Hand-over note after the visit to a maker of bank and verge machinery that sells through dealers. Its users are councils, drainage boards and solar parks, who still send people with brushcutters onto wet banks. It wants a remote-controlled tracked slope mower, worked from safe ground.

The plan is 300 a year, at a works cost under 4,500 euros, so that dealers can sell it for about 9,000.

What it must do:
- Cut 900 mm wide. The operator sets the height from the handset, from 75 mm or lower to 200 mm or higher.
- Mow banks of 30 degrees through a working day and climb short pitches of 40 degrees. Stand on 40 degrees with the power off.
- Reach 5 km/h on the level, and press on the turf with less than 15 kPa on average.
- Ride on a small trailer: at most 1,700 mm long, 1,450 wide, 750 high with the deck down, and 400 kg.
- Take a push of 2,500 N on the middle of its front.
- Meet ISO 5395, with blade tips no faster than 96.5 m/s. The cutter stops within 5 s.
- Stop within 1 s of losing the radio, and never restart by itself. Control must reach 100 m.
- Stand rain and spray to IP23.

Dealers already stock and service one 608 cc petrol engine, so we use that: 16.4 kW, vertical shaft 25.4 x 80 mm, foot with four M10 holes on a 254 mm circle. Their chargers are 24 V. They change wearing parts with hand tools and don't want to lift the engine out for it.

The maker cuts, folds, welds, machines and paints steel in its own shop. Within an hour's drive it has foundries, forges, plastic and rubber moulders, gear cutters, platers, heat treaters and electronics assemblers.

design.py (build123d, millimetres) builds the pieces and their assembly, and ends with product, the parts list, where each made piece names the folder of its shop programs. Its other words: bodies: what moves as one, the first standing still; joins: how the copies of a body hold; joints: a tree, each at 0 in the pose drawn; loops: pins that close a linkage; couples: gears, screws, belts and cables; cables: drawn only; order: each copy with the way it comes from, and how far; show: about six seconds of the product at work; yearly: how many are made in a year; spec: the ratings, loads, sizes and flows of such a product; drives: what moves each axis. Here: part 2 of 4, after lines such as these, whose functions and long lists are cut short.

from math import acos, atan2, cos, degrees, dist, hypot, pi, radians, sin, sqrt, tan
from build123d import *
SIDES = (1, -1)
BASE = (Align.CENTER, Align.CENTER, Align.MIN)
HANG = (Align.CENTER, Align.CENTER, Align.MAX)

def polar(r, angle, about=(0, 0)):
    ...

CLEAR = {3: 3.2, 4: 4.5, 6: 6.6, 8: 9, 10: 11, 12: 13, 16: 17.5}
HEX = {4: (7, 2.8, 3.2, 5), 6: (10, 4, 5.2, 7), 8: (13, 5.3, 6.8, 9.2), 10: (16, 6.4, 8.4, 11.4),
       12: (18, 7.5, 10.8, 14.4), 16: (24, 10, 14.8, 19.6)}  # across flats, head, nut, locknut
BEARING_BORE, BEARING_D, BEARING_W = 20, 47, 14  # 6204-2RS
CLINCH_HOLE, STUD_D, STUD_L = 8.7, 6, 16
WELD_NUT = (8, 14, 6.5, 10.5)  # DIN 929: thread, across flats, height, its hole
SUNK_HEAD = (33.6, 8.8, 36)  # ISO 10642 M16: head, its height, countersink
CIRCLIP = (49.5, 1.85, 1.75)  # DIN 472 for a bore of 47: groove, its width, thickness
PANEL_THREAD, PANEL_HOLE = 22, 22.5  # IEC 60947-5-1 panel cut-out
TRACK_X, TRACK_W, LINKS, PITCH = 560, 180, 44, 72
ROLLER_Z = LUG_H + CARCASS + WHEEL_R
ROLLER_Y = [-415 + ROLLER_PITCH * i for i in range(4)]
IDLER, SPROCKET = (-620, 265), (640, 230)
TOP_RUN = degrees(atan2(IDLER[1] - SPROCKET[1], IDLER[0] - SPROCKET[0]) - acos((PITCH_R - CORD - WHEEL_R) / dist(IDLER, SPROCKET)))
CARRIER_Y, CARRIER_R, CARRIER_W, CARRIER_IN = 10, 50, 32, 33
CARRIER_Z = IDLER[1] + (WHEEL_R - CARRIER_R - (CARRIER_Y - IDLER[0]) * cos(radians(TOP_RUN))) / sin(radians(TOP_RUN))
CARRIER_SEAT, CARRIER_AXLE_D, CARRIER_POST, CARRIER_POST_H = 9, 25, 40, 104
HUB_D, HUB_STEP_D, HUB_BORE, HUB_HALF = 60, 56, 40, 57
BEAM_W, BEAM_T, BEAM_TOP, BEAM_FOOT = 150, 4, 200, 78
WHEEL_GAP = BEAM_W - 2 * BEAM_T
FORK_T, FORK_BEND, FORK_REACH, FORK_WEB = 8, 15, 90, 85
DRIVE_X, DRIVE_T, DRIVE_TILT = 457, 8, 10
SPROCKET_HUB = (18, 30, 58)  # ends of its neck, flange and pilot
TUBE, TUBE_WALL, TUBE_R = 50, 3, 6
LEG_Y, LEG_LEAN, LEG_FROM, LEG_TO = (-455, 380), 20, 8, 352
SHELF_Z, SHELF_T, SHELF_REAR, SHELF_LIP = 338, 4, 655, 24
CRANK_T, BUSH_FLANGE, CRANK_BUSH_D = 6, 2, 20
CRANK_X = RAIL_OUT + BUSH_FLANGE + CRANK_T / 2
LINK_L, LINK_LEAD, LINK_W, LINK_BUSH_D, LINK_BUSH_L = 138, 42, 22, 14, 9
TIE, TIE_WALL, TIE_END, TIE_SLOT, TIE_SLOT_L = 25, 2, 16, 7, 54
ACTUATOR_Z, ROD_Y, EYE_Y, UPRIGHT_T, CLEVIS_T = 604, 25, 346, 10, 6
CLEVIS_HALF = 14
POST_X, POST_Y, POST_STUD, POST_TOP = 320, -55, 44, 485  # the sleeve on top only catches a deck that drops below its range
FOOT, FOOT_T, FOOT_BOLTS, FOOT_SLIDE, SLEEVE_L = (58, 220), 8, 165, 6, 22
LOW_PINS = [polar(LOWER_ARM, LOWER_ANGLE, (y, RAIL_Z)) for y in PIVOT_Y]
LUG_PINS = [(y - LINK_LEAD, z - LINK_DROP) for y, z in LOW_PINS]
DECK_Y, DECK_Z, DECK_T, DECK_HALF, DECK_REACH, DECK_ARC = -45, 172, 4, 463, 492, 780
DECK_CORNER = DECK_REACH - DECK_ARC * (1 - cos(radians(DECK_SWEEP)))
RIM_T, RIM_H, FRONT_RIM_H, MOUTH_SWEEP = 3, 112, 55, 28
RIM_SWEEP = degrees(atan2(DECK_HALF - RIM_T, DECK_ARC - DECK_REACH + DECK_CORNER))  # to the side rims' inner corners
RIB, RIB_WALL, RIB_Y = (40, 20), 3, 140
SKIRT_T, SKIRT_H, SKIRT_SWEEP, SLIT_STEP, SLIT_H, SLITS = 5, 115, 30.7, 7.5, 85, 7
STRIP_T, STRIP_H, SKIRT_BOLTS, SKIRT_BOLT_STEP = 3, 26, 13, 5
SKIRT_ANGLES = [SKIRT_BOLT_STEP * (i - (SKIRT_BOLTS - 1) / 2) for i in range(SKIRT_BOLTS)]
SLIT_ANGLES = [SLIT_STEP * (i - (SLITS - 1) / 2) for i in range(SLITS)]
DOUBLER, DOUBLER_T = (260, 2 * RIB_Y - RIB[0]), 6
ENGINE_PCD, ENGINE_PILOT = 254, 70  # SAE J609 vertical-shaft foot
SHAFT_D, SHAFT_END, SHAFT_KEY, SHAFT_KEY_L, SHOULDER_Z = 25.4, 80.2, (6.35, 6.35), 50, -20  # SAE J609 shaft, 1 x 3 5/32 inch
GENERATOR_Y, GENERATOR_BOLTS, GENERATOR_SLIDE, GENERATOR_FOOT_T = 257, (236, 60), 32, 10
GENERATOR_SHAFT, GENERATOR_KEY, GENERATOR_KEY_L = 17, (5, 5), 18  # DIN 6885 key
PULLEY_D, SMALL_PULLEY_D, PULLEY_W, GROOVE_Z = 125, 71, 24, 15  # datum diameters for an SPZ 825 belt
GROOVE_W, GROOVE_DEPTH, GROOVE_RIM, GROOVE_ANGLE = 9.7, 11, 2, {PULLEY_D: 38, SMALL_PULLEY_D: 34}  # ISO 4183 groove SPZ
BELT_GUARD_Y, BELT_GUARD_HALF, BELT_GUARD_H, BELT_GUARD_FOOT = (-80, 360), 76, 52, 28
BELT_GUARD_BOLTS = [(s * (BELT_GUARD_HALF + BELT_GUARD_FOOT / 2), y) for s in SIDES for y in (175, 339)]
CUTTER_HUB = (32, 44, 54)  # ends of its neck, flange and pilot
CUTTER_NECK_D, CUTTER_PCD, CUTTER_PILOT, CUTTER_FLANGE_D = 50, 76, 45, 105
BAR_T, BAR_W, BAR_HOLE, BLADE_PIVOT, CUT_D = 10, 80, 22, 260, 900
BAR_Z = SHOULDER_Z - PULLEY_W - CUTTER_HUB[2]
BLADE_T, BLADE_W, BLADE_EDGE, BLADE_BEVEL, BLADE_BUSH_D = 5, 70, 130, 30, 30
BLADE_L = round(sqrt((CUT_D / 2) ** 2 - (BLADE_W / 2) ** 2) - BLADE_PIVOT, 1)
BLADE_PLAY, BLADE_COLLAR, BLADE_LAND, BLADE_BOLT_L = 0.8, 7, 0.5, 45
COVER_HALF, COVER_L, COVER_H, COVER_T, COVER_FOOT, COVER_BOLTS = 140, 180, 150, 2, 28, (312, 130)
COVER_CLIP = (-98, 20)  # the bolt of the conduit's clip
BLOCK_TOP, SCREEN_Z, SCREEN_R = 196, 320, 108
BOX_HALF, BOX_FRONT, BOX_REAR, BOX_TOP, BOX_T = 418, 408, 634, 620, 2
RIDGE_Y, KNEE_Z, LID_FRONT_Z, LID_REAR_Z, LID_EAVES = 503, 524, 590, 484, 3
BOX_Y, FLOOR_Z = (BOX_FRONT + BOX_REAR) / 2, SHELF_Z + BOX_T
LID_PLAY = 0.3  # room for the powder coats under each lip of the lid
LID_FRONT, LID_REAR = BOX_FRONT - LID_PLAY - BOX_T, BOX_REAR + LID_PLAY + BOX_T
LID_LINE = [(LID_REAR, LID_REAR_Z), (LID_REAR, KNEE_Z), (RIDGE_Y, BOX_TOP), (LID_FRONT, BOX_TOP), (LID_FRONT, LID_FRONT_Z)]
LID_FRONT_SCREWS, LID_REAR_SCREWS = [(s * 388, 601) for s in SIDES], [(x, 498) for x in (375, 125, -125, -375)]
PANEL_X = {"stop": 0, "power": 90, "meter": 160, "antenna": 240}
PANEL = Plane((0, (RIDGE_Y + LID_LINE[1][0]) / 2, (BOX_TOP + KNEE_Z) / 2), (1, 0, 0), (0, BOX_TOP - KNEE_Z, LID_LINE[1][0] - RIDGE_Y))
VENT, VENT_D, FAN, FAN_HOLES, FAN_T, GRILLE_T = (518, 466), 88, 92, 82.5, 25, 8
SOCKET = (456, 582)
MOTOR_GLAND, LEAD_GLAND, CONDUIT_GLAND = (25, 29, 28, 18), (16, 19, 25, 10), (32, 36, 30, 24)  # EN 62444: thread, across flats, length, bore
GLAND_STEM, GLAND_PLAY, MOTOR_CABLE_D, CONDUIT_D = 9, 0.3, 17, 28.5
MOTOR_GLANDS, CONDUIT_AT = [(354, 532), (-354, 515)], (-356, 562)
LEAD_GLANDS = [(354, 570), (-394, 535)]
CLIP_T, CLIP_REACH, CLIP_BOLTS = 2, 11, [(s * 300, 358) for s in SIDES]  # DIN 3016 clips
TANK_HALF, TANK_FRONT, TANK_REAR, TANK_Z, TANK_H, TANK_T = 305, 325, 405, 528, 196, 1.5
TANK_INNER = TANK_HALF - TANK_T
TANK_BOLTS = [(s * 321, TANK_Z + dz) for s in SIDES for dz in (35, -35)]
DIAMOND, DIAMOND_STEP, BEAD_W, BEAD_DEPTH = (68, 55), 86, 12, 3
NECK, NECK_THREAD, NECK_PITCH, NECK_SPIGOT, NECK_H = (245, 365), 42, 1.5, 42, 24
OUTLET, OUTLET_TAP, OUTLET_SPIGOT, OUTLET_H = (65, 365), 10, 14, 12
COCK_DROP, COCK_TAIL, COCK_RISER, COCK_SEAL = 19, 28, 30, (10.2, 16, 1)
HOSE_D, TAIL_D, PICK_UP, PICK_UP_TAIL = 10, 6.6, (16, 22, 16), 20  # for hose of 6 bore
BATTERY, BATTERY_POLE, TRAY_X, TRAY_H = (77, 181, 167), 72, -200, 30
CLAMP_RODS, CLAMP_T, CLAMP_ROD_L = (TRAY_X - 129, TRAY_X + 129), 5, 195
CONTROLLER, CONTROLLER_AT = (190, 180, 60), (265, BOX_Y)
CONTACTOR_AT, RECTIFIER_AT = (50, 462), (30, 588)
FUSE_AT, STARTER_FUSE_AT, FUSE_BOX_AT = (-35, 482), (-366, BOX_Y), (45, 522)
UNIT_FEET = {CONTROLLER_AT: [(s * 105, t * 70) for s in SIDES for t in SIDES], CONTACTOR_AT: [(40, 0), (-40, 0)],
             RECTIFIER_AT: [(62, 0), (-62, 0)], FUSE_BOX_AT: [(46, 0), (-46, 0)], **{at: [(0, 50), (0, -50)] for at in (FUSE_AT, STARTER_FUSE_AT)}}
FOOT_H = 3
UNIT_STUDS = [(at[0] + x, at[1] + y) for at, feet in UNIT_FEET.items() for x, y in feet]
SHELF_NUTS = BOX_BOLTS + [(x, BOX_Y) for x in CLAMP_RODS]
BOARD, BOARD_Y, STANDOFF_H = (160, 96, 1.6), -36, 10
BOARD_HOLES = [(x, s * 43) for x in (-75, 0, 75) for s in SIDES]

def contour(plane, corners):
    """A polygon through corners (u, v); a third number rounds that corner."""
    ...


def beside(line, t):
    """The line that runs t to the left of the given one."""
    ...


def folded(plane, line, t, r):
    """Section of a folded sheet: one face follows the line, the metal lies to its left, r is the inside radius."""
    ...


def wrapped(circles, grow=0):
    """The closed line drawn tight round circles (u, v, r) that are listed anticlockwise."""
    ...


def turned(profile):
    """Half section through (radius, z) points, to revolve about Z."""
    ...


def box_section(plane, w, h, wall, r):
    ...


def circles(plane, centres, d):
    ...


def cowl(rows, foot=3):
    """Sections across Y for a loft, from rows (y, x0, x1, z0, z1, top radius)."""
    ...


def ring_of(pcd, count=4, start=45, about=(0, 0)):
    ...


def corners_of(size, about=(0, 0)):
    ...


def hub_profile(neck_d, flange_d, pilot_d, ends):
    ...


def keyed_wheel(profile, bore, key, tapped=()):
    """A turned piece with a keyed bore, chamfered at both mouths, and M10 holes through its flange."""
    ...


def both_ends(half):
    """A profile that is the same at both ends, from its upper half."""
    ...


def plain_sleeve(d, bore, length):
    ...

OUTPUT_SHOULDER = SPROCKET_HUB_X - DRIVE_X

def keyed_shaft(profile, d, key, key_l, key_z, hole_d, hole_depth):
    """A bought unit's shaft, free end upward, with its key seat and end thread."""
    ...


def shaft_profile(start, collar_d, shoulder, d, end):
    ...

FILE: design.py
# ---------------------------------------------------------------- deck (about the cutter's axis, z = 0 on its top)
FOOT_HOLES = [(s * POST_X, POST_Y - DECK_Y + t * FOOT_BOLTS / 2) for s in SIDES for t in SIDES]
GENERATOR_HOLES = corners_of(GENERATOR_BOLTS, (0, GENERATOR_Y))
COVER_HOLES = corners_of(COVER_BOLTS, (0, GENERATOR_Y))


def make_deck_top():
    with BuildPart() as top:
        with BuildSketch():
            with BuildLine():
                for s in SIDES:
                    ThreePointArc((DECK_HALF, s * DECK_CORNER), (0, s * DECK_REACH), (-DECK_HALF, s * DECK_CORNER))
                    Line((s * DECK_HALF, -DECK_CORNER), (s * DECK_HALF, DECK_CORNER))
            make_face()
            for centres, d in (([(0, 0)], ENGINE_PILOT + 0.5), (ring_of(ENGINE_PCD) + FOOT_HOLES, CLEAR[10]), (GENERATOR_HOLES, WELD_NUT[3]),
                               (COVER_HOLES + BELT_GUARD_BOLTS, CLINCH_HOLE)):
                with Locations(*centres):
                    Circle(d / 2, mode=Mode.SUBTRACT)
            with Locations((0, GENERATOR_Y)):  # belt adjustment
                SlotCenterToCenter(GENERATOR_SLIDE, 30, rotation=90, mode=Mode.SUBTRACT)
        extrude(amount=-DECK_T)
    return top.part


def make_doubler():
    with BuildPart() as doubler:
        Box(*DOUBLER, DOUBLER_T, align=HANG)
        fillet(doubler.edges().filter_by(Axis.Z), 10)
        Hole(ENGINE_PILOT / 2 + 0.25)
        with Locations(*ring_of(ENGINE_PCD)):
            Hole(CLEAR[10] / 2)
    return doubler.part


def make_deck_rib():  # carries the engine across to the side rims
    with BuildPart() as rib:
        extrude(box_section(Plane.YZ, *RIB, RIB_WALL, 2 * RIB_WALL), amount=DECK_HALF - RIM_T, both=True)
    return rib.part


def make_side_rim():
    with BuildPart() as rim:
        extrude(contour(Plane.YZ, [(-DECK_CORNER, 0), (-DECK_CORNER, -RIM_H, 5), (DECK_CORNER, -RIM_H, 5), (DECK_CORNER, 0)]), amount=-RIM_T)
    return rim.part


# Rolled strips: inside radius, thickness, half sweep, top, bottom; all about the centre of the front arc.
SKIRT_BOLT_Z = -STRIP_H / 2 - 1
RIM = (DECK_ARC - RIM_T, RIM_T, RIM_SWEEP, -DECK_T, -DECK_T - RIM_H)
SKIRT = (DECK_ARC, SKIRT_T, SKIRT_SWEEP, -1, -1 - SKIRT_H)
STRIP = (DECK_ARC + SKIRT_T, STRIP_T, SKIRT_SWEEP, -1, -1 - STRIP_H)
SLIT_W = 3


def radial(angle, r, z):
    """On the front arc, with z pointing outward."""
    return Rot(0, 0, angle) * Pos(0, -r, z) * Rot(90, 0, 0)


def rolled_strip(r, t, sweep_angle, top, bottom, holes=(), slits=()):
    with BuildPart() as strip:
        revolve(contour(Plane.YZ.rotated((0, 0, -sweep_angle)), [(-r, top), (-r - t, top), (-r - t, bottom), (-r, bottom)]), Axis.Z, 2 * sweep_angle)
        for angle in holes:
            with Locations(radial(angle, r, SKIRT_BOLT_Z)):
                Cylinder(CLEAR[6] / 2, 4 * t, mode=Mode.SUBTRACT)
        for angle in slits:
            with Locations(radial(angle, r, bottom)):
                Box(SLIT_W, 2 * SLIT_H, 4 * t, mode=Mode.SUBTRACT)
    return strip.part


def make_front_rim():
    """Cut away behind the skirt's flaps, where the grass comes in; its ends close the corners to below the blades."""
    r, t, _, top, bottom = RIM
    with BuildPart() as rim:
        add(rolled_strip(*RIM, SKIRT_ANGLES))
        add(rolled_strip(r - t, 3 * t, MOUTH_SWEEP, top - FRONT_RIM_H, bottom), mode=Mode.SUBTRACT)
    return rim.part


def make_rear_rim():
    return rolled_strip(*RIM)


def make_skirt():
    return rolled_strip(*SKIRT, SKIRT_ANGLES, SLIT_ANGLES)


def make_skirt_strip():
    return rolled_strip(*STRIP, SKIRT_ANGLES)


def make_generator_cover():
    foot = COVER_HALF + COVER_FOOT
    line = [(foot, COVER_T), (COVER_HALF, COVER_T), (COVER_HALF, COVER_H), (-COVER_HALF, COVER_H), (-COVER_HALF, COVER_T), (-foot, COVER_T)]
    with BuildPart() as cover:
        extrude(folded(Plane.XZ, line, COVER_T, COVER_T), amount=COVER_L / 2, both=True)
        with BuildSketch(Plane.YZ):
            with Locations((0, COVER_H / 2)):
                with GridLocations(20, 58, 8, 2):
                    SlotOverall(46, 8, rotation=90)
        extrude(amount=foot, both=True, mode=Mode.SUBTRACT)
        extrude(circles(Plane.XY, corners_of(COVER_BOLTS), CLEAR[6]), amount=COVER_T, mode=Mode.SUBTRACT)
        extrude(circles(Plane.XY, [COVER_CLIP], CLINCH_HOLE), amount=COVER_H, mode=Mode.SUBTRACT)
    return cover.part


def make_belt_guard():
    """A pan that shuts the belt in against the deck; its rim steps round the doubler and a rib, and only the cutter's hub passes its floor."""
    (front, rear), half, t = BELT_GUARD_Y, BELT_GUARD_HALF, COVER_T
    foot, floor, under_doubler, under_rib = half + BELT_GUARD_FOOT, -BELT_GUARD_H, -DOUBLER_T - 1, -RIB[1] - 1
    start, end, rib_front, rib_rear = front + 2 * t, rear - 2 * t, RIB_Y - RIB[0] / 2 - t, RIB_Y + RIB[0] / 2 + t
    steps = [(front, 0), (front, under_doubler), (rib_front, under_doubler), (rib_front, under_rib), (rib_rear, under_rib), (rib_rear, 0)]
    with BuildPart() as guard:
        extrude(folded(Plane.XZ.offset(-start), [(-foot, -t), (-half, -t), (-half, floor), (half, floor), (half, -t), (foot, -t)], t, t), amount=start - end)
        extrude(folded(Plane.YZ, [(front, -1), (front, floor), (rear, floor), (rear, -1)], t, t), amount=half - 3 * t, both=True)
        extrude(contour(Plane.YZ, steps), amount=foot, both=True, mode=Mode.SUBTRACT)
        for centres, d in (([(0, 0)], CUTTER_NECK_D + 6), (BELT_GUARD_BOLTS, CLEAR[6])):
            extrude(circles(Plane.XY, centres, d), amount=floor, mode=Mode.SUBTRACT)
    return guard.part


# ---------------------------------------------------------------- cutter (pulleys and hub are drawn with z pointing down)
def pulley_profile(datum_d):
    r, middle = datum_d / 2 + GROOVE_RIM, GROOVE_Z
    floor = GROOVE_W / 2 - GROOVE_DEPTH * tan(radians(GROOVE_ANGLE[datum_d] / 2))
    return [(r - 1, 0), (r, 1), (r, middle - GROOVE_W / 2), (r - GROOVE_DEPTH, middle - floor), (r - GROOVE_DEPTH, middle + floor),
            (r, middle + GROOVE_W / 2), (r, PULLEY_W - 1), (r - 1, PULLEY_W)]


CUTTER_HUB_PROFILE = hub_profile(CUTTER_NECK_D, CUTTER_FLANGE_D, CUTTER_PILOT, CUTTER_HUB)


def make_engine_pulley():
    return keyed_wheel(pulley_profile(PULLEY_D), SHAFT_D, SHAFT_KEY)


def make_generator_pulley():
    return keyed_wheel(pulley_profile(SMALL_PULLEY_D), GENERATOR_SHAFT, GENERATOR_KEY)


def make_cutter_hub():
    return keyed_wheel(CUTTER_HUB_PROFILE, SHAFT_D, SHAFT_KEY, ring_of(CUTTER_PCD))


def make_belt():
    path = wrapped([(0, 0, PULLEY_D / 2), (0, GENERATOR_Y, SMALL_PULLEY_D / 2)], GROOVE_RIM)
    height = 8
    narrow = GROOVE_W / 2 - height * tan(radians(GROOVE_ANGLE[PULLEY_D] / 2))
    across = Plane(path @ 0, (path % 0).cross(Vector(0, 0, 1)), path % 0)
    with BuildPart() as belt:
        sweep(contour(across, [(0, -GROOVE_W / 2), (0, GROOVE_W / 2), (-height, narrow), (-height, -narrow)]), path)
    return belt.part


def make_carrier_bar():
    with BuildPart() as bar:
        with BuildSketch():
            for s in SIDES:
                add(Face(wrapped([(0, 0, CUTTER_FLANGE_D / 2 + 4), (s * BLADE_PIVOT, 0, BAR_W / 2)])))
            Circle(CUTTER_PILOT / 2 + 0.1, mode=Mode.SUBTRACT)
            with Locations(*ring_of(CUTTER_PCD)):
                Circle(CLEAR[10] / 2, mode=Mode.SUBTRACT)
            with GridLocations(2 * BLADE_PIVOT, 0, 2, 1):
                Circle(BAR_HOLE / 2, mode=Mode.SUBTRACT)
        extrude(amount=BAR_T)
    return bar.part


def blade_blank():
    with BuildSketch() as blank:
        Rectangle(BLADE_L, BLADE_W, align=(Align.MIN, Align.CENTER))
        Circle(BLADE_W / 2)
        Circle(BLADE_BUSH_D / 2 + 0.2, mode=Mode.SUBTRACT)
    return blank.sketch


def make_blade():
    """Flat swinging blade with an edge on each side, so that it cuts either way up"""
    run, middle = BLADE_T / tan(radians(BLADE_BEVEL)), BLADE_T / 2
    bevel = [(-BLADE_W / 2, BLADE_LAND - middle), (run - BLADE_W / 2, BLADE_LAND + middle), (-BLADE_W / 2, BLADE_LAND + middle)]
    with BuildPart() as blade:
        extrude(blade_blank(), amount=BLADE_T)
        for s in SIDES:
            extrude(contour(Plane.YZ.offset(BLADE_L - BLADE_EDGE), [(s * y, middle + s * z) for y, z in bevel]), amount=BLADE_EDGE, mode=Mode.SUBTRACT)
    return blade.part


BLADE_SHOULDER, BLADE_BORE, SPIGOT_R = BLADE_COLLAR + BLADE_T + BLADE_PLAY, 16.5, BAR_HOLE / 2 - 0.04
BLADE_BUSH_L = BLADE_SHOULDER + BAR_T - 0.5
BLADE_BUSH = [(23, 0), (25, 2), (25, BLADE_COLLAR), (BLADE_BUSH_D / 2, BLADE_COLLAR), (BLADE_BUSH_D / 2, BLADE_SHOULDER),
              (SPIGOT_R, BLADE_SHOULDER), (SPIGOT_R, BLADE_BUSH_L - 0.5), (SPIGOT_R - 0.5, BLADE_BUSH_L)]
BLADE_SINK = [(SUNK_HEAD[2] / 2, 0), (BLADE_BORE / 2, (SUNK_HEAD[2] - BLADE_BORE) / 2)]


def make_blade_bush():
    """Its collar carries the blade and hides the bolt's head; its spigot takes the blade's pull into the bar."""
    with BuildPart() as piece:
        revolve(turned([*BLADE_BUSH, (BLADE_BORE / 2, BLADE_BUSH_L), *BLADE_SINK[::-1]]), Axis.Z)
    return piece.part


# ---------------------------------------------------------------- engine and generator (bought; about the crankshaft, z = 0 on the deck)
HEAD_X, HEAD_Y, HEAD_Z = 40, -290, 126
STARTER, FUEL_PUMP, FUEL_FILTER, OIL_FILTER = (-180, -45), (186, 5, 252), (201, 104, 170), (-145, 40, 110)
DIPSTICK, DIPSTICK_KNEE, DIPSTICK_NECK = (168, 104, 96), Pos(0, 0, 168) * Rot(0, 18, 0), 24
FINS, FINS_AT, PLUG_AT = (176, 132, 24), (HEAD_X - 10, HEAD_Z + 2), (-46, -280, 152)
PUMP_TAIL, FILTER_TAIL = 48, 32
SHAFT_KEY_Z = (SHAFT_END - SHOULDER_Z) / 2
CENTRE_BOLT_D, CENTRE_BOLT_L = 11.11, 38.1  # 7/16-20 UNF x 1 1/2


def make_engine_block():
    with BuildPart() as block:
        revolve(turned([(0, -9), (ENGINE_PILOT / 2, -9), (ENGINE_PILOT / 2, 0), (112, 0), (130, 60), (138, 60), (138, 72),
                        (132, 72), (132, BLOCK_TOP), (0, BLOCK_TOP)]), Axis.Z)
        extrude(circles(Plane.XY, ring_of(ENGINE_PCD), 34), amount=60)
        with BuildSketch(Plane.XZ.offset(60)):  # cylinder and head
            with Locations((HEAD_X - 10, HEAD_Z)):
                RectangleRounded(130, 104, 30)
        extrude(amount=-HEAD_Y - 60)
        with BuildSketch(*[Plane.XZ.offset(y) for y in range(140, 280, 14)]):  # fins
            with Locations(FINS_AT):
                RectangleRounded(*FINS)
        extrude(amount=4)
        with Locations(PLUG_AT):  # spark plug's boss
            Box(26, 20, 12, align=HANG)
        extrude(circles(Plane.YZ.offset(90), [(-235, 125)], 44), amount=110)  # inlet and carburettor
        with Locations((165, -235, 0)):
            add(carburettor())
        extrude(circles(Plane.XY.offset(120), [STARTER], 70), amount=BLOCK_TOP - 120)
        with Locations((-140, STARTER[1], 170)):
            Box(50, 60, 30)
        extrude(Plane.XY.offset(DIPSTICK[2]) * Face(wrapped([(100, 60, 18), (*DIPSTICK[:2], 18)])), amount=-26)
        with Locations((FUEL_PUMP[0] - 8, FUEL_PUMP[1], 205)):  # throttle plate, which carries the fuel pump
            Box(16, 56, 150)
        with Locations((150, FUEL_PUMP[1], 150)):
            Box(50, 56, 20)
        extrude(circles(Plane.YZ.offset(OIL_FILTER[0]), [OIL_FILTER[1:]], 60), amount=45)  # oil filter's boss
        extrude(circles(Plane.XY.offset(-9), [(0, 0)], 35.1), amount=BLOCK_TOP + 9, mode=Mode.SUBTRACT)
        extrude(circles(Plane.XY, ring_of(ENGINE_PCD), 10), amount=28, mode=Mode.SUBTRACT)
    return block.part


def carburettor():
    with BuildPart() as body:
        # the fuel-cut valve hangs under the float bowl
        revolve(turned([(0, 28), (9, 28, 2), (9, 46), (7, 46), (7, 52), (27, 54, 5), (27, 88), (32, 88), (32, 96), (24, 96), (24, 150), (34, 150), (34, 158), (0, 158)]), Axis.Z)
        extrude(circles(Plane.XZ, [(-8, 112), (12, 135)], 14), amount=36)
    return body.part


def make_cylinder_baffle():
    """Leads the cooling air round the underside of the fins."""
    width, height, r = FINS
    with BuildPart() as baffle:
        with BuildSketch(Plane.XZ.offset(150)):
            with Locations(FINS_AT):
                RectangleRounded(width + 3, height + 3, r + 1.5)
                RectangleRounded(width, height, r, mode=Mode.SUBTRACT)
        extrude(amount=126)
        split(bisect_by=Plane.XY.offset(100), keep=Keep.BOTTOM)
    return baffle.part


def make_plug_cap():
    with BuildPart() as cap:
        revolve(turned([(0, 0), (10, 0), (10, 8), (8, 10), (8, 24), (5, 40, 3), (0, 40)]), Axis.Z)
    return cap.part


def make_dipstick_tube():
    with BuildPart() as tube:
        Cylinder(13, DIPSTICK_KNEE.position.Z, align=BASE)
        with Locations(DIPSTICK_KNEE * Pos(0, 0, -10)):
            Cylinder(15, DIPSTICK_NECK + 10, align=BASE)
    return tube.part


def make_valve_cover():
    with BuildPart() as cover:
        with BuildSketch(Plane.XZ):
            RectangleRounded(152, 106, 20)
        extrude(amount=6)
        with BuildSketch(Plane.XZ.offset(6)):
            with Locations((0, 4)):
                RectangleRounded(108, 72, 8)
        extrude(amount=30, taper=6)
        fillet(cover.faces().sort_by(Axis.Y)[0].edges(), 3)
        with BuildSketch(Plane.XZ.offset(6)):
            with GridLocations(126, 80, 2, 2):
                RegularPolygon(6, 6)
        extrude(amount=6)
    return cover.part


SHROUD_ROWS = [(142, -80, 80, 286, 30), (124, -124, 124, 297, 34), (70, -148, 148, 301, 36), (0, -152, 152, 301, 36), (-80, -145, 148, 298, 38),
               (-160, -132, 138, 290, 42), (-230, -120, 128, 276, 40), (-276, -113, 122, 250, 30), (-298, -104, 114, 220, 14)]
CROWN_ROWS = [(-60, -104, 104, 308, 16), (-120, -101, 104, 305, 16), (-185, -96, 102, 298, 16), (-245, -90, 98, 284, 16),
              (-286, -85, 94, 256, 16), (-307, -80, 90, 218, 12)]
WELL_R = 100

def make_shroud():
    with BuildPart() as border:  # round the label's recess
        loft(cowl([(y, x0, x1, BLOCK_TOP + 4, z + 1.5, r) for y, x0, x1, z, r in CROWN_ROWS]))
        with BuildSketch():
            with Locations((8, -186)):
                RectangleRounded(126, 98, 9)
                RectangleRounded(120, 92, 6, mode=Mode.SUBTRACT)
        extrude(amount=SCREEN_Z, mode=Mode.INTERSECT)
    with BuildPart() as shroud:
        loft(cowl([(y, x0, x1, BLOCK_TOP, z, r) for y, x0, x1, z, r in SHROUD_ROWS]))
        loft(cowl([(y, x0, x1, BLOCK_TOP + 2, z, r) for y, x0, x1, z, r in CROWN_ROWS]))
        add(border.part)
        revolve(turned([(0, 270), (134, 270), (128, 304), (117, 312), (117, SCREEN_Z), (0, SCREEN_Z)]), Axis.Z)
        with BuildSketch(*[Plane.YZ.offset(x) for x in range(-46, 70, 16)]):  # ribs down the nose
            with BuildLine():
                ridge = Spline(*[(y - 1, z + 1.5) for y, _, _, z, _ in CROWN_ROWS[3:]])
                Polyline(ridge @ 1, (CROWN_ROWS[3][0], CROWN_ROWS[-1][3]), ridge @ 0)
            make_face()
        extrude(amount=3)
        with Locations((*STARTER, BLOCK_TOP)):  # hood over the starter's pinion
            Cylinder(37, 45, align=BASE)
        with Locations((*STARTER, BLOCK_TOP + 45)):
            Sphere(37, arc_size1=0, align=BASE)
        extrude(circles(Plane.XY.offset(BLOCK_TOP), [(0, 0)], 2 * WELL_R), amount=SCREEN_Z, mode=Mode.SUBTRACT)
    return shroud.part


def make_fan_screen():
    height, bar = 24, 4
    with BuildPart() as screen:
        with BuildSketch(Plane.XY.offset(height - bar)):
            for r in range(SCREEN_R, 25, -11):
                Circle(r)
                Circle(r - 5, mode=Mode.SUBTRACT)
            Circle(21)
            with PolarLocations(SCREEN_R / 2 + 6, 12):
                Rectangle(SCREEN_R - 18, 3)
        extrude(amount=bar)
        with BuildSketch():
            with PolarLocations(SCREEN_R - 2.5, 64):
                Rectangle(4, 5)
        extrude(amount=height - bar)
        revolve(turned([(SCREEN_R - 5, 0), (SCREEN_R + 3, 0), (SCREEN_R + 3, 3), (SCREEN_R - 5, 3)]), Axis.Z)
    return screen.part


CLEANER_ROWS = [(-48, 172, 222, 250, 22), (-70, 156, 243, 274, 34), (-120, 150, 250, 280, 38), (-200, 141, 245, 270, 38),
                (-265, 135, 229, 247, 35), (-292, 150, 212, 222, 24)]


def make_air_cleaner():
    with BuildPart() as cleaner:
        loft(cowl([(y, x0, x1, 158, z, r) for y, x0, x1, z, r in CLEANER_ROWS], 12))
        with BuildSketch(Plane.XY.offset(188)):  # seam of the lid
            with BuildLine():
                Spline(*[(x1 + 3, y) for y, _, x1, _, _ in CLEANER_ROWS], (181, -297), *[(x0 - 2, y) for y, x0, _, _, _ in CLEANER_ROWS[::-1]],
                       (197, -43), periodic=True)
            make_face()
        extrude(amount=5)
        with BuildSketch(*[Plane.YZ.offset(x) for x in (180, 195, 210)]):
            with BuildLine():
                ridge = Spline(*[(y, z + 1.5) for y, _, _, z, _ in CLEANER_ROWS[1:4]])
                Polyline(ridge @ 1, (CLEANER_ROWS[3][0], 240), (CLEANER_ROWS[1][0], 240), ridge @ 0)
            make_face()
        extrude(amount=3)
        with Locations((184, -258, 230)):  # lid knob
            Cylinder(18, 42, align=BASE)
            Box(7, 34, 54, align=BASE, rotation=(0, 0, 20))
    return cleaner.part


MUFFLER_AT = (-146, -198, 108)


def make_muffler():
    with BuildPart() as muffler:
        with Locations(MUFFLER_AT):
            Box(116, 180, 126)
        fillet(muffler.edges(), 24)
        with BuildSketch(Plane.YZ.offset(MUFFLER_AT[0] - 2)):  # crimped seam
            with Locations(MUFFLER_AT[1:]):
                RectangleRounded(188, 134, 28)
        extrude(amount=4)
        with BuildSketch(*[Plane.XZ.offset(3 - MUFFLER_AT[1] + dy) for dy in (-26, 0, 26)]):  # pressed ribs
            with Locations(MUFFLER_AT[::2]):
                RectangleRounded(120, 130, 26)
        extrude(amount=-6)
        extrude(circles(Plane.YZ.offset(HEAD_X - 75), [(-279, HEAD_Z)], 18), amount=-75)
        with BuildSketch(Plane.XZ.offset(284)):  # flange and its two bolts
            with Locations((-76, HEAD_Z - 6)):
                SlotCenterToCenter(54, 24, rotation=90)
        extrude(amount=5)
        with BuildSketch(Plane.XZ.offset(289)):
            with Locations((-76, HEAD_Z - 6)):
                with GridLocations(0, 54, 1, 2):
                    RegularPolygon(7, 6)
        extrude(amount=6)
    return muffler.part


def make_muffler_cage():
    outer, inner, front, rear, low, high, wire = -222, -118, -304, -92, 14, 180, 3.5
    with BuildPart() as cage:
        for z in range(low + 14, high, 34):
            with BuildLine(Plane.XY.offset(z)) as hoop:
                FilletPolyline((inner, front), (outer, front), (outer, rear), radius=14)
            sweep(circles(Plane.YZ.offset(inner), [(front, z)], wire), hoop.line)
        for y in range(front + 30, rear, 43):
            with BuildLine(Plane.XZ.offset(-y)) as rib:
                FilletPolyline((outer + 2.5, low), (outer + 2.5, high), (inner, high), radius=14)
            sweep(circles(Plane.XY.offset(low), [(outer + 2.5, y)], wire), rib.line)
        for x in range(outer + 22, inner, 34):
            with BuildLine(Plane.YZ.offset(x)) as rib:
                FilletPolyline((front + 2.5, low), (front + 2.5, high - 2.5), (rear, high - 2.5), radius=14)
            sweep(circles(Plane.XY.offset(low), [(x, front + 2.5)], wire), rib.line)
        with Locations(*[(outer + 56, y, MUFFLER_AT[2] + 63) for y in (-245, -155)]):  # clips on the muffler
            Box(14, 14, 9, align=BASE)
    return cage.part


def make_oil_filter():
    with BuildPart() as can:
        Cylinder(36, 72, align=BASE)
        fillet(can.edges().sort_by(Axis.Z)[-1], 10)
    return can.part


def make_oil_cap():
    with BuildPart() as cap:
        Cylinder(23, 18, align=BASE)
        fillet(cap.edges().sort_by(Axis.Z)[-1], 4)
        with PolarLocations(23, 14):
            Cylinder(2.5, 14, align=BASE)
    return cap.part


def hose_tail(root, tip):
    """Half section of a barbed tail for the fuel hose, from its root up to its tip."""
    r = TAIL_D / 2
    return [(r, root), (r, tip - 5), (r - 0.4, tip - 3.5), (r, tip - 3.5), (r - 0.5, tip)]


def plain_tail(length):
    with BuildPart() as tail:
        revolve(turned([(0, 0), *hose_tail(0, length), (0, length)]), Axis.Z)
    return tail.part


def make_fuel_pump():
    with BuildPart() as pump:
        revolve(turned([(0, 0), (31, 0), (31, 12), (26, 14), (24, 26, 5), (0, 26)]), Axis.Z)
        with Locations(Location((0, 0, 10), (0, 90, 0))):
            add(plain_tail(PUMP_TAIL))
    return pump.part


def make_fuel_filter():
    with BuildPart() as cartridge:
        revolve(turned(both_ends([(20, 12), *hose_tail(14, FILTER_TAIL), (0, FILTER_TAIL)])), Axis.Z)
        fillet(cartridge.edges().filter_by(GeomType.CIRCLE).sort_by(SortBy.RADIUS)[-2:], 3)
    return cartridge.part


def make_crankshaft():
    """With its flywheel and cooling fan; z points down."""
    flywheel = -BLOCK_TOP - 0.1
    with BuildPart() as crankshaft:
        add(keyed_shaft(shaft_profile(flywheel, 35, -SHOULDER_Z, SHAFT_D, SHAFT_END), SHAFT_D, SHAFT_KEY, SHAFT_KEY_L, SHAFT_KEY_Z, CENTRE_BOLT_D, 38))
        extrude(circles(Plane.XY.offset(flywheel), [(0, 0)], 2 * WELL_R - 8), amount=-70)
        with BuildSketch(Plane.XY.offset(flywheel - 70)):
            with PolarLocations(68, 14):
                Rectangle(50, 3, rotation=25)
        extrude(amount=-40)
    return crankshaft.part


ROTOR_D, ROTOR_Z, ROTOR_L, GENERATOR_H, GENERATOR_BRAKE_H = 70, 20, 55, 85, 43
GENERATOR_PLUG, BRAKE_PLUG = (-90, -17, 60), (-62, -10, GENERATOR_H + 16)  # the middles of their front faces
GENERATOR_END = PULLEY_W - SHOULDER_Z - 2
GENERATOR_KEY_Z = (GENERATOR_END - SHOULDER_Z) / 2


def make_generator():
    """Its foot is slotted, and is bolted down from above once the belt is tight."""
    with BuildPart() as generator:
        with BuildSketch():
            RectangleRounded(GENERATOR_BOLTS[0] + 26, GENERATOR_BOLTS[1] + GENERATOR_SLIDE + 24, 12)
            Circle(73)
            with Locations(*corners_of(GENERATOR_BOLTS)):
                SlotCenterToCenter(GENERATOR_SLIDE, CLEAR[8], rotation=90, mode=Mode.SUBTRACT)
        extrude(amount=GENERATOR_FOOT_T)
        with BuildSketch():
            Circle(66)
            with PolarLocations(68, 28):
                Rectangle(10, 4)
        extrude(amount=GENERATOR_H)
        with Locations((GENERATOR_PLUG[0] + 5, 0, GENERATOR_PLUG[2])):  # three-pole plug
            Box(40, -2 * GENERATOR_PLUG[1], 26)
        Hole(24.1 / 2)
        extrude(circles(Plane.XY.offset(ROTOR_Z - 0.1), [(0, 0)], ROTOR_D + 2), amount=ROTOR_L + 0.2, mode=Mode.SUBTRACT)
    return generator.part


def make_generator_brake():
    """Spring-applied, on the generator's tail; it stops the cutter through the belt."""
    with BuildPart() as brake:
        Cylinder(52, GENERATOR_BRAKE_H, align=BASE)
        fillet(brake.edges().sort_by(Axis.Z)[-1], 5)
        with Locations((BRAKE_PLUG[0] + 5, 0, BRAKE_PLUG[2] - GENERATOR_H)):
            Box(22, -2 * BRAKE_PLUG[1], 14)
        Cylinder(24.1 / 2, 15, align=BASE, mode=Mode.SUBTRACT)
    return brake.part


def make_generator_shaft():
    profile = shaft_profile(-99.9, 24, -SHOULDER_Z, GENERATOR_SHAFT, GENERATOR_END)
    with BuildPart() as shaft:
        add(keyed_shaft(profile, GENERATOR_SHAFT, GENERATOR_KEY, GENERATOR_KEY_L, GENERATOR_KEY_Z, 6, 22))
        extrude(circles(Plane.XY.offset(-ROTOR_Z), [(0, 0)], ROTOR_D), amount=-ROTOR_L)
    return shaft.part


# ---------------------------------------------------------------- control box and tank
def make_box_body():
    line = [(BOX_FRONT, BOX_TOP - 6), (BOX_FRONT, SHELF_Z), (BOX_REAR, SHELF_Z), (BOX_REAR, KNEE_Z - 6)]
    front, rear = Plane.XZ.offset(-BOX_FRONT), Plane.XZ.offset(BOX_T - BOX_REAR)
    with BuildPart() as body:
        extrude(folded(Plane.YZ, line, BOX_T, BOX_T), amount=BOX_HALF - BOX_T, both=True)
        for wall, centres, d in ((front, MOTOR_GLANDS, MOTOR_GLAND[0] + GLAND_PLAY), (front, LEAD_GLANDS, LEAD_GLAND[0] + GLAND_PLAY),
                                 (front, [CONDUIT_AT], CONDUIT_GLAND[0] + GLAND_PLAY),
                                 (front, TANK_BOLTS + LID_FRONT_SCREWS + CLIP_BOLTS, CLINCH_HOLE), (rear, LID_REAR_SCREWS, CLINCH_HOLE)):
            extrude(circles(wall, centres, d), amount=-BOX_T, mode=Mode.SUBTRACT)
        for centres, d in ((SHELF_NUTS, CLEAR[6]), (UNIT_STUDS, STUD_D)):
            extrude(circles(Plane.XY, centres, d), amount=FLOOR_Z, mode=Mode.SUBTRACT)
    return body.part


VENT_SCREWS = corners_of((FAN_HOLES, FAN_HOLES), VENT)


def make_box_side():
    under_lid = [(y + way * LID_PLAY, z, BOX_T) for (y, z), way in zip(beside(LID_LINE, BOX_T)[1:-1], (-1, -1, 1))]
    with BuildPart() as side:
        extrude(contour(Plane.YZ, [(BOX_FRONT, SHELF_Z, 2 * BOX_T), (BOX_REAR, SHELF_Z, 2 * BOX_T), *under_lid]), amount=BOX_T / 2, both=True)
        for centres, d in (([VENT], VENT_D), (VENT_SCREWS, CLEAR[4]), ([SOCKET], PANEL_HOLE)):
            extrude(circles(Plane.YZ, centres, d), amount=BOX_T, both=True, mode=Mode.SUBTRACT)
    return side.part


def make_lid():
    with BuildPart() as lid:
        extrude(folded(Plane.YZ, LID_LINE, BOX_T, BOX_T), amount=BOX_HALF + LID_EAVES, both=True)
        extrude(circles(Plane.XZ.offset(-LID_FRONT), LID_FRONT_SCREWS, CLEAR[6]), amount=-BOX_T, mode=Mode.SUBTRACT)
        extrude(circles(Plane.XZ.offset(-LID_REAR), LID_REAR_SCREWS, CLEAR[6]), amount=BOX_T, mode=Mode.SUBTRACT)
        extrude(circles(PANEL, [(x, 0) for x in PANEL_X.values()], PANEL_HOLE), amount=5, both=True, mode=Mode.SUBTRACT)
    return lid.part


def make_battery_tray():
    x, y = 1.5 * BATTERY[0] + 0.6 + BOX_T, BATTERY[1] / 2 + 0.4 + BOX_T
    with BuildPart() as tray:
        Box(2 * x - 4 * BOX_T, 2 * y - 4 * BOX_T, BOX_T, align=BASE)
        for plane, half, across in ((Plane.XZ, x, y), (Plane.YZ, y, x)):
            extrude(folded(plane, [(-half, TRAY_H), (-half, 0), (half, 0), (half, TRAY_H)], BOX_T, BOX_T), amount=across - 10, both=True)
    return tray.part


def make_battery_clamp():
    span = CLAMP_RODS[1] - CLAMP_RODS[0]
    with BuildPart() as clamp:
        with BuildSketch():
            RectangleRounded(span + 22, 40, 5)
            with GridLocations(span, 0, 2, 1):
                Circle(CLEAR[6] / 2, mode=Mode.SUBTRACT)
        extrude(amount=CLAMP_T)
    return clamp.part


def make_tank_shell():
    low, high, mouth = -TANK_H / 2, TANK_H / 2, TANK_FRONT + TANK_T
    with BuildPart() as shell:
        extrude(folded(Plane.YZ, [(mouth, low), (TANK_REAR, low), (TANK_REAR, high), (mouth, high)], TANK_T, TANK_T), amount=TANK_INNER, both=True)
        extrude(circles(Plane.XY, [NECK], NECK_SPIGOT + 0.3), amount=TANK_H, mode=Mode.SUBTRACT)
        extrude(circles(Plane.XY, [OUTLET], OUTLET_SPIGOT + 0.3), amount=-TANK_H, mode=Mode.SUBTRACT)
    return shell.part


def beads():
    """Three linked diamond beads, hanging from z = 0."""
    a, b = DIAMOND

    def diamond(grow, z):
        f = 1 + grow * hypot(a, b) / (a * b)
        return contour(Plane.XY.offset(z), [(a * f, 0), (0, b * f), (-a * f, 0), (0, -b * f)])

    with BuildPart() as one:
        loft([diamond(BEAD_W / 2, 0), diamond(BEAD_W / 8, -BEAD_DEPTH)], ruled=True)
        loft([diamond(-BEAD_W / 2, 0), diamond(-BEAD_W / 8, -BEAD_DEPTH)], ruled=True, mode=Mode.SUBTRACT)
    with BuildPart() as three:
        with GridLocations(DIAMOND_STEP, 0, 3, 1):
            add(one.part)
    return three.part


def make_tank_front():
    with BuildPart() as front:
        Box(2 * TANK_INNER, TANK_H, TANK_T, align=HANG)
        with Locations((0, 0, -TANK_T)):
            add(beads())
        add(beads(), mode=Mode.SUBTRACT)
    return front.part


def make_tank_end():
    """Closes the tank, and carries it by a folded ear."""
    ear, half = BOX_FRONT - TANK_T, TANK_H / 2
    line = [(TANK_HALF, TANK_FRONT), (TANK_HALF, ear), (TANK_BOLTS[0][0] + 12, ear)]
    shape = [(TANK_FRONT, -half), (TANK_REAR, -half, 3), (TANK_REAR, -50), (BOX_FRONT, -50), (BOX_FRONT, 50), (TANK_REAR, 50),
             (TANK_REAR, half, 3), (TANK_FRONT, half)]
    with BuildPart() as end:
        extrude(folded(Plane.XY, line, TANK_T, TANK_T), amount=half, both=True)
        extrude(contour(Plane.YZ, shape), amount=BOX_HALF, mode=Mode.INTERSECT)
        extrude(circles(Plane.XZ, [(x, z - TANK_Z) for x, z in TANK_BOLTS[:2]], CLEAR[6]), amount=-BOX_FRONT, mode=Mode.SUBTRACT)
    return end.part


NECK_BORE = 34
NECK_PROFILE = [(NECK_SPIGOT / 2, -3), (NECK_SPIGOT / 2, 0), (24, 0), (24, 10), (19.8, 10), (19.8, 13), (NECK_THREAD / 2, 13),
                (NECK_THREAD / 2, NECK_H - 1), (NECK_THREAD / 2 - 1, NECK_H)]
OUTLET_PROFILE = [(OUTLET_SPIGOT / 2, -TANK_T), (OUTLET_SPIGOT / 2, 0), (11, 0), (11, OUTLET_H - 1), (10, OUTLET_H)]


def make_filler_neck():  # thread M42 x 1.5
    with BuildPart() as neck:
        revolve(turned([*NECK_PROFILE, (NECK_BORE / 2, NECK_H), (NECK_BORE / 2, NECK_PROFILE[0][1])]), Axis.Z)
    return neck.part


def make_tank_outlet():  # tapped M10
    with BuildPart() as outlet:
        revolve(turned([*OUTLET_PROFILE, (OUTLET_TAP / 2, OUTLET_H), (OUTLET_TAP / 2, -TANK_T)]), Axis.Z)
    return outlet.part


def make_filler_cap():
    """z = 0 is its sealing face. Its valve lets air in, and holds back the 0.03 bar of a full tank on 45 degrees."""
    with BuildPart() as cap:
        revolve(turned([(0, -8), (8, -8), (8, 0), (NECK_THREAD / 2, 0), (NECK_THREAD / 2, -10), (29, -10), (31, -7), (31, 0, 2), (24, 4, 10), (0, 5)]), Axis.Z)
    return cap.part


def make_fuel_cock():
    """Hangs along z from its shoulder, with its hose tail toward +y; a second tail stands in the tank for the pick-up's hose."""
    with BuildPart() as cock:
        Cylinder(OUTLET_TAP / 2, 10, align=HANG)
        with BuildSketch():
            RegularPolygon(8.5, 6, major_radius=False)
        extrude(amount=6)
        Cylinder(7.5, 28, align=BASE)
        for at, length in ((Location((0, 0, COCK_DROP), (-90, 0, 0)), COCK_TAIL), (Rot(180, 0, 0), COCK_RISER)):
            with Locations(at):
                add(plain_tail(length))
        with Locations((10, 0, 24)):  # lever, set open
            Box(6, 6, 26)
        extrude(circles(Plane.XY.offset(COCK_DROP + 3), [(0, 0)], 4.6), amount=-COCK_DROP - 3 - COCK_RISER, mode=Mode.SUBTRACT)
        extrude(circles(Plane.XZ, [(0, COCK_DROP)], 4.4), amount=-COCK_TAIL, mode=Mode.SUBTRACT)
    return cock.part


def make_fuel_pick_up():
    """A weight with a strainer, on a soft hose; it slides to the low end of the tank. Its tail points to -x."""
    with BuildPart() as weight:
        Box(*PICK_UP)
        fillet(weight.edges(), 4)
        with Locations(Rot(0, -90, 0)):
            add(plain_tail(PICK_UP_TAIL))
    return weight.part


def make_hose_clip():
    """Spring band with its ears toward +x; the hose's wall that it squeezes on the tail is drawn with it"""
    with BuildPart() as clip:
        with BuildSketch():
            Circle(HOSE_D / 2 + 0.7)
            for s in SIDES:
                Rectangle(HOSE_D, 0.7, rotation=25 * s, align=(Align.MIN, Align.CENTER))
            Circle(TAIL_D / 2, mode=Mode.SUBTRACT)
        extrude(amount=3, both=True)
    return clip.part


# ---------------------------------------------------------------- electrics (bought; z = 0 on the face that they are screwed to)
def make_battery():
    with BuildPart() as battery:
        Box(*BATTERY, align=BASE)
        fillet(battery.edges().filter_by(Axis.Z) + battery.edges().group_by(Axis.Z)[0], 3)
        with Locations(*[(0, s * BATTERY_POLE, BATTERY[2]) for s in SIDES]):
            Box(14, 14, 6, align=BASE)
    return battery.part


def foot_plate(at, size):
    with BuildSketch() as plate:
        RectangleRounded(*size, 6)
        with Locations(*UNIT_FEET[at]):
            Circle(CLEAR[6] / 2, mode=Mode.SUBTRACT)
    return plate.sketch


CONTROLLER_STUDS = [-60 + 24 * i for i in range(6)]  # battery + and -, left motor, right motor
STANDOFFS = [(x, y + BOARD_Y) for x, y in BOARD_HOLES]
RECEIVER_AT, CONTROLLER_FAN = (58, 56), (-30, 54)


def make_controller():
    length, width, height = CONTROLLER
    with BuildPart() as case:
        Box(length, width, height, align=BASE)
        fillet(case.edges().filter_by(Axis.Z), 8)
        extrude(foot_plate(CONTROLLER_AT, (length + 40, width - 16)), amount=FOOT_H)
        extrude(circles(Plane.YZ.offset(-length / 2), [(y, 40) for y in CONTROLLER_STUDS], 10), amount=-3)
        with BuildSketch(Plane.XY.offset(height)):  # fan guard
            with Locations(CONTROLLER_FAN):
                RectangleRounded(62, 62, 5)
                for r in (28, 20, 12):
                    Circle(r, mode=Mode.SUBTRACT)
                    Circle(r - 5)
                Rectangle(58, 3)
                Rectangle(3, 58)
        extrude(amount=4)
        extrude(circles(Plane.XY.offset(height), STANDOFFS, 3), amount=-9, mode=Mode.SUBTRACT)
    return case.part


def make_contactor():
    with BuildPart() as contactor:
        extrude(foot_plate(CONTACTOR_AT, (100, 40)), amount=FOOT_H)
        Cylinder(27, 62, align=BASE)
        extrude(circles(Plane.XY, [(14, 0), (-14, 0)], 8), amount=76)
        extrude(circles(Plane.XY, [(0, 18), (0, -18)], 4), amount=70)
    return contactor.part


def make_fuse():
    with BuildPart() as holder:
        extrude(foot_plate(FUSE_AT, (34, 120)), amount=FOOT_H)
        Box(30, 76, 26, align=BASE)
        extrude(circles(Plane.XY, [(0, 25), (0, -25)], 8), amount=38)
    return holder.part


FUSE_BRANCH = (21, -25)


def make_starter_fuse():
    """With a blade fuse and its stud on the battery's side."""
    with BuildPart() as holder:
        add(make_fuse())
        with Locations((FUSE_BRANCH[0], 0, 0)):
            Box(14, 76, 20, align=BASE)
            Box(6, 20, 28, align=BASE)
        extrude(circles(Plane.XY, [FUSE_BRANCH], 5), amount=32)
    return holder.part


FUSE_WAYS = {"rectifier": -24, "charger": 0, "control": 24}


def make_fuse_box():
    with BuildPart() as holder:
        extrude(foot_plate(FUSE_BOX_AT, (110, 46)), amount=FOOT_H)
        Box(72, 46, 20, align=BASE)
        extrude(circles(Plane.XY, [(x, s * 15) for x in FUSE_WAYS.values() for s in SIDES], 5), amount=32)
        with Locations(*[(x, 0, 20) for x in FUSE_WAYS.values()]):
            Box(12, 16, 7, align=BASE)
    return holder.part


def make_rectifier():
    with BuildPart() as rectifier:
        extrude(foot_plate(RECTIFIER_AT, (144, 70)), amount=FOOT_H)
        Box(100, 70, 22, align=BASE)
        with GridLocations(12, 0, 9, 1):
            Box(3, 70, 40, align=BASE)
    return rectifier.part


def make_receiver():
    with BuildPart() as receiver:
        Box(47, 26, 15, align=BASE)
        fillet(receiver.edges().filter_by(Axis.Z), 3)
    return receiver.part


def make_relay_board():
    with BuildPart() as board:
        Box(*BOARD, align=BASE)
        extrude(circles(Plane.XY, BOARD_HOLES, CLEAR[3]), amount=BOARD[2], mode=Mode.SUBTRACT)
    return board.part


def make_tilt_sensor():
    with BuildPart() as sensor:
        Box(20, 20, 8, align=BASE)
        fillet(sensor.edges().filter_by(Axis.Z), 1)
    return sensor.part


def make_standoff():
    with BuildPart() as standoff:
        with BuildSketch():
            RegularPolygon(2.75, 6, major_radius=False)
        extrude(amount=STANDOFF_H)
        Cylinder(1.5, 6, align=HANG)
        extrude(circles(Plane.XY.offset(STANDOFF_H), [(0, 0)], 3), amount=-7, mode=Mode.SUBTRACT)
    return standoff.part


def panel_unit(head, depth):
    """A 22 mm panel unit: head is its half section in front of the panel."""
    with BuildPart() as unit:
        revolve(turned([(0, -depth), (9, -depth), (9, -16), (PANEL_THREAD / 2, -16), (PANEL_THREAD / 2, 0), *head, (0, head[-1][1])]), Axis.Z)
    return unit.part


def make_stop_button():
    return panel_unit([(15, 0), (15, 8), (10, 8), (10, 16), (20, 16), (20, 23, 3), (10, 28)], 40)


def make_power_switch():
    with BuildPart() as switch:
        add(panel_unit([(15, 0), (14, 8)], 40))
        Box(7, 26, 22, align=BASE)
    return switch.part


def make_voltmeter():
    with BuildPart() as meter:
        add(panel_unit([(14, 0), (14, 2)], 40))
        Box(32, 32, 8, align=BASE)
    return meter.part


def make_antenna():  # a steel box would screen the receiver's own
    return panel_unit([(23, 0), (22, 12, 5), (10, 14)], 24)


def make_charge_socket():
    with BuildPart() as socket:
        add(panel_unit([(16, 0), (16, 3), (12, 3), (12, 11, 2), (8, 11)], 26))
        Box(8, 44, 5, align=BASE)  # strap of its dust cap
    return socket.part


def make_isolator():
    """Its body lies behind the wall, its neck and key in front."""
    with BuildPart() as isolator:
        Cylinder(22, 34, align=HANG)
        Cylinder(PANEL_THREAD / 2, 14, align=BASE)
        Box(6, 19, 34, align=BASE)
        extrude(circles(Plane.XY, [(0, 12), (0, -12)], 8), amount=-48)
    return isolator.part


PANEL_NUT, MOTOR_GLAND_NUT, LEAD_GLAND_NUT = (PANEL_THREAD, 27, 4), (MOTOR_GLAND[0], 32, 6), (LEAD_GLAND[0], 22, 5)
CONDUIT_NUT = (CONDUIT_GLAND[0], 39, 6)


def make_thin_nut(d, flats, height):
    with BuildPart() as nut:
        with BuildSketch():
            RegularPolygon(flats / 2, 6, major_radius=False)
            Circle(d / 2, mode=Mode.SUBTRACT)
        extrude(amount=height)
    return nut.part


def make_fan():
    with BuildPart() as fan:
        with BuildSketch():
            RectangleRounded(FAN, FAN, 5)
            Circle(VENT_D / 2, mode=Mode.SUBTRACT)
            Circle(18)
            with PolarLocations(30, 7):
                Rectangle(32, 3, rotation=20)
            with GridLocations(FAN_HOLES, FAN_HOLES, 2, 2):
                Circle(CLEAR[4] / 2, mode=Mode.SUBTRACT)
        extrude(amount=FAN_T)
    return fan.part


def make_vent_grille():
    with BuildPart() as grille:
        with BuildSketch():
            RectangleRounded(FAN + 6, FAN + 6, 6)
            RectangleRounded(74, 74, 4, mode=Mode.SUBTRACT)
            with GridLocations(FAN_HOLES, FAN_HOLES, 2, 2):
                Circle(CLEAR[4] / 2, mode=Mode.SUBTRACT)
        extrude(amount=GRILLE_T)
        with GridLocations(6, 0, 12, 1):
            Box(2.5, 76, GRILLE_T - 3, align=BASE)
    return grille.part


def make_gland(d, flats, length, bore):
    dome = flats / 2 - 0.5
    with BuildPart() as gland:
        revolve(turned([(0, -GLAND_STEM), (d / 2, -GLAND_STEM), (d / 2, length - 8), (dome, length - 8), (dome, length, 3), (0, length)]), Axis.Z)
        for z, height in ((0, 4), (7, length - 15)):  # body and cap nut
            with BuildSketch(Plane.XY.offset(z)):
                RegularPolygon(flats / 2, 6, major_radius=False, rotation=30)
            extrude(amount=height)
        Hole(bore / 2)
    return gland.part


def clip_eye(d):
    """The middle of a cable in its clip, from the clip's bolt."""
    return Pos(-d / 2 - CLIP_REACH, 0, d / 2 + CLIP_T)


def make_cable_clip(d):
    """Rubber-lined band about its bolt; the cable runs along Y."""
    x, _, z = clip_eye(d).position
    with BuildPart() as clip:
        with BuildSketch(Plane.XZ):
            with Locations((x, z)):
                Circle(z)
            with Locations((x, 0)):
                Rectangle(8 - x, CLIP_T, align=(Align.MIN, Align.MIN))
        extrude(amount=7.5, both=True)
        extrude(circles(Plane.XZ, [(x, z)], d + 0.2), amount=8, both=True, mode=Mode.SUBTRACT)
        Cylinder(CLEAR[6] / 2, CLIP_T, align=BASE, mode=Mode.SUBTRACT)
    return clip.part


# ---------------------------------------------------------------- standard parts
def hexagon(flats, height):
    """A hexagon with its corners turned off."""
    r, corner = flats / 2, flats / sqrt(3)
    with BuildPart() as piece:
        with BuildSketch():
            RegularPolygon(r, 6, major_radius=False)
        extrude(amount=height)
        bevel = 0.8 * (corner - r)
        revolve(turned([(0, 0), (r - 0.01, 0), (corner + 0.01, bevel), (corner + 0.01, height - bevel), (r - 0.01, height), (0, height)]),
                Axis.Z, mode=Mode.INTERSECT)
    return piece.part


def shank(d, length):
    return [(0, -length), (d / 2 - 0.5, -length), (d / 2, 0.5 - length), (d / 2, 0)]


def make_bolt(d, length, head=None):
    with BuildPart() as bolt:
        add(hexagon(*(head or HEX[d][:2])))
        revolve(turned([*shank(d, length), (0, 0)]), Axis.Z)
    return bolt.part


def make_screw(d, length, head_d, head_h):
    with BuildPart() as screw:
        revolve(turned([*shank(d, length), (head_d / 2, 0), (head_d / 2, 0.35 * head_h), (head_d / 4, head_h), (0, head_h)]), Axis.Z)
        with BuildSketch(Plane.XY.offset(head_h)):
            RegularPolygon(d / 3, 6, major_radius=False)
        extrude(amount=-0.6 * head_h, mode=Mode.SUBTRACT)
    return screw.part


def make_sunk_screw(d, length):
    """z = 0 is the top of its head."""
    head, height, _ = SUNK_HEAD
    with BuildPart() as screw:
        revolve(turned([*shank(d, length)[:-1], (d / 2, -height), (head / 2, 0), (0, 0)]), Axis.Z)
        with BuildSketch():
            RegularPolygon(5, 6, major_radius=False)
        extrude(amount=-5, mode=Mode.SUBTRACT)
    return screw.part


def make_steel_locknut(d):
    """ISO 7042: as high as its thread is wide, with a pinched crown."""
    flats = HEX[d][0]
    with BuildPart() as nut:
        add(hexagon(flats, 0.75 * d))
        Cone(flats / 2 - 0.5, 0.38 * flats, d, align=BASE)
        Hole(d / 2)
    return nut.part


def make_nut(d, locking=False):
    flats, _, height, whole = HEX[d]
    with BuildPart() as nut:
        add(hexagon(flats, height))
        if locking:
            revolve(turned([(0, height), (0.47 * flats, height), (0.4 * flats, whole), (0, whole)]), Axis.Z)
        Cylinder(d / 2, whole, align=BASE, mode=Mode.SUBTRACT)
    return nut.part


def make_washer(bore, d, t):
    return plain_sleeve(d, bore, t)


def make_rod(d, length):
    with BuildPart() as rod:
        revolve(turned([*shank(d, length), (0, 0)]), Axis.Z)
    return rod.part


def make_clinch_nut():
    with BuildPart() as nut:
        revolve(turned([(3, -0.9), (CLINCH_HOLE / 2, -0.9), (CLINCH_HOLE / 2, 0), (5.5, 0), (5.5, 4), (3, 4)]), Axis.Z)
    return nut.part


def make_weld_nut():
    d, flats, height, hole = WELD_NUT
    with BuildPart() as nut:
        add(make_thin_nut(d, flats, height))
        Cylinder(hole / 2, 0.9, align=HANG)
        Hole(d / 2)
    return nut.part


def make_stud():
    with BuildPart() as stud:
        revolve(turned([(r, -z) for r, z in shank(STUD_D, STUD_L)] + [(0, 0)]), Axis.Z)
    return stud.part


def make_circlip():
    """For a bore; its two eyes lie toward +x."""
    r = CIRCLIP[0] / 2
    with BuildPart() as circlip:
        with BuildSketch():
            Circle(r)
            with Locations((1, 0)):
                Circle(r - 3.4, mode=Mode.SUBTRACT)
            with Locations(*[polar(r - 4.2, s * 26) for s in SIDES]):
                Circle(3.2)
                Circle(1.25, mode=Mode.SUBTRACT)
            Polygon((0, 0), polar(2 * r, -17), polar(2 * r, 17), align=None, mode=Mode.SUBTRACT)
        extrude(amount=CIRCLIP[2])
    return circlip.part


def make_key(key, length):
    with BuildPart() as piece:
        with BuildSketch(Plane.YZ):
            SlotOverall(length, key[0], rotation=90)
        extrude(amount=key[1])
    return piece.part


def make_clip(groove, d, t):
    """Open toward +x."""
    with BuildPart() as clip:
        with BuildSketch():
            Circle(d / 2)
            Circle(groove / 2, mode=Mode.SUBTRACT)
            Rectangle(d, 0.85 * groove, align=(Align.MIN, Align.CENTER), mode=Mode.SUBTRACT)
        extrude(amount=t)
    return clip.part


def bearing_ring(seat, race):
    """Rounded R1 on the side of its seat."""
    with BuildPart() as ring:
        revolve(turned([(seat / 2, 0, 1), (seat / 2, BEARING_W, 1), (race / 2, BEARING_W), (race / 2, 0)]), Axis.Z)
    return ring.part


def make_inner_ring():
    return bearing_ring(BEARING_BORE, 32)


def make_outer_ring():
    return bearing_ring(BEARING_D, 32.6)


# ---------------------------------------------------------------- places
def outward(s, x, y, z):
    """On side s, with z pointing away from the middle."""
    return Location((s * x, y, z), (0, 90 * s, 0))


def inward(s, x, y, z):
    return Location((s * x, y, z), (0, -90 * s, 0))


def on_deck(x, y, z, flip=False):
    """From the cutter's axis on the deck's top; flipped, z points down."""
    return Location((x, DECK_Y + y, DECK_Z + z), (180 * flip, 0, 0))


def turned_about(s):
    return Rot(0, 0, 90 - 90 * s)


FORWARD, BACKWARD, DOWNWARD = Rot(90, 0, 0), Rot(-90, 0, 0), Rot(180, 0, 0)
LEANING = FORWARD * Rot(0, 0, LEG_LEAN - 90) * Pos(0, -TUBE / 2, 0)
WHEELS = [(s, y, z) for s in SIDES for y, z in (IDLER, *[(y, ROLLER_Z) for y in ROLLER_Y])]
WHEEL_ENDS = [Location((s * TRACK_X, y, z), (0, 90 * e, 0)) for s, y, z in WHEELS for e in SIDES]
WHEEL_WALLS = [WHEEL_GAP / 2 + (FORK_T if z == IDLER[1] else BEAM_T) for _, _, z in WHEELS for _ in SIDES]

CARRIER_ENDS = [Location((s * TRACK_X, CARRIER_Y, CARRIER_Z), (0, 90 * e, 0)) for s in SIDES for e in SIDES]
BEARINGS = [at * Pos(0, 0, HUB_HALF - BEARING_W) for at in WHEEL_ENDS] + [at * Pos(0, 0, CARRIER_IN + CARRIER_SEAT) for at in CARRIER_ENDS]
AXLE_WASHERS = [at * Pos(0, 0, wall) for at, wall in zip(WHEEL_ENDS, WHEEL_WALLS)]
CARRIER_WASHERS = [at * Pos(0, 0, BEARING_W) for at in BEARINGS[len(WHEEL_ENDS):]]
GEARMOTORS = [Plane((s * DRIVE_X, *SPROCKET), (0, *polar(1, 180 - DRIVE_TILT)), (s, 0, 0)).location for s in SIDES]
OUTPUTS = [Plane((s * DRIVE_X, *SPROCKET), (0, *polar(1, TOP_RUN)), (s, 0, 0)).location for s in SIDES]
SPROCKET_FACE = OUTPUT_SHOULDER + SPROCKET_HUB[1]
SLIDER_Y = IDLER[0] + FORK_REACH
CRANKS = [(s, i) for s in SIDES for i in range(2)]
LINK_PINS = [(s, *pins[i]) for pins in (LOW_PINS, LUG_PINS) for s, i in CRANKS]
LINK_FACE = CRANK_X - CRANK_T / 2
LINK_X = LINK_FACE - (BUSH_FLANGE + LINK_BUSH_L) / 2
ACTUATORS = [Location((s * CRANK_X, EYE_Y, ACTUATOR_Z), (0, 90 - 90 * s, 0)) for s in SIDES]
ACTUATOR_PINS = [(s, y, half) for y, half in ((EYE_Y, CLEVIS_HALF), (ROD_Y, TIE / 2 + CLEVIS_T)) for s in SIDES]
ARC_CENTRE = on_deck(0, DECK_ARC - DECK_REACH, 0)
ENGINE, CUTTER, GENERATOR = on_deck(0, 0, 0), on_deck(0, 0, 0, True), on_deck(0, GENERATOR_Y, 0, True)
BLADES = [on_deck(s * BLADE_PIVOT, 0, BAR_Z - BLADE_T - BLADE_PLAY) * turned_about(s) for s in SIDES]
TANK_TOP, TANK_BOTTOM = TANK_Z + TANK_H / 2, TANK_Z - TANK_H / 2
COCK_TOP = TANK_BOTTOM - OUTLET_H - COCK_SEAL[2]
COCK_Z, PICK_UP_Z = COCK_TOP - COCK_DROP, TANK_BOTTOM + TANK_T + PICK_UP[2] / 2
# the tips of the fuel hoses' tails, with z pointing into the hose: cock, filter's inlet and outlet, pump
TAILS = [Location((OUTLET[0] + COCK_TAIL, OUTLET[1], COCK_Z), (0, 90, 0)),
         *[on_deck(*FUEL_FILTER) * way * Pos(0, 0, FILTER_TAIL) for way in (BACKWARD, FORWARD)],
         on_deck(*FUEL_PUMP) * Pos(10, 0, -PUMP_TAIL) * DOWNWARD]
MOTOR_CLIPS = [Pos(x, BOX_FRONT, z) * FORWARD * turned_about(-s) for s, (x, z) in zip(SIDES, CLIP_BOLTS)]
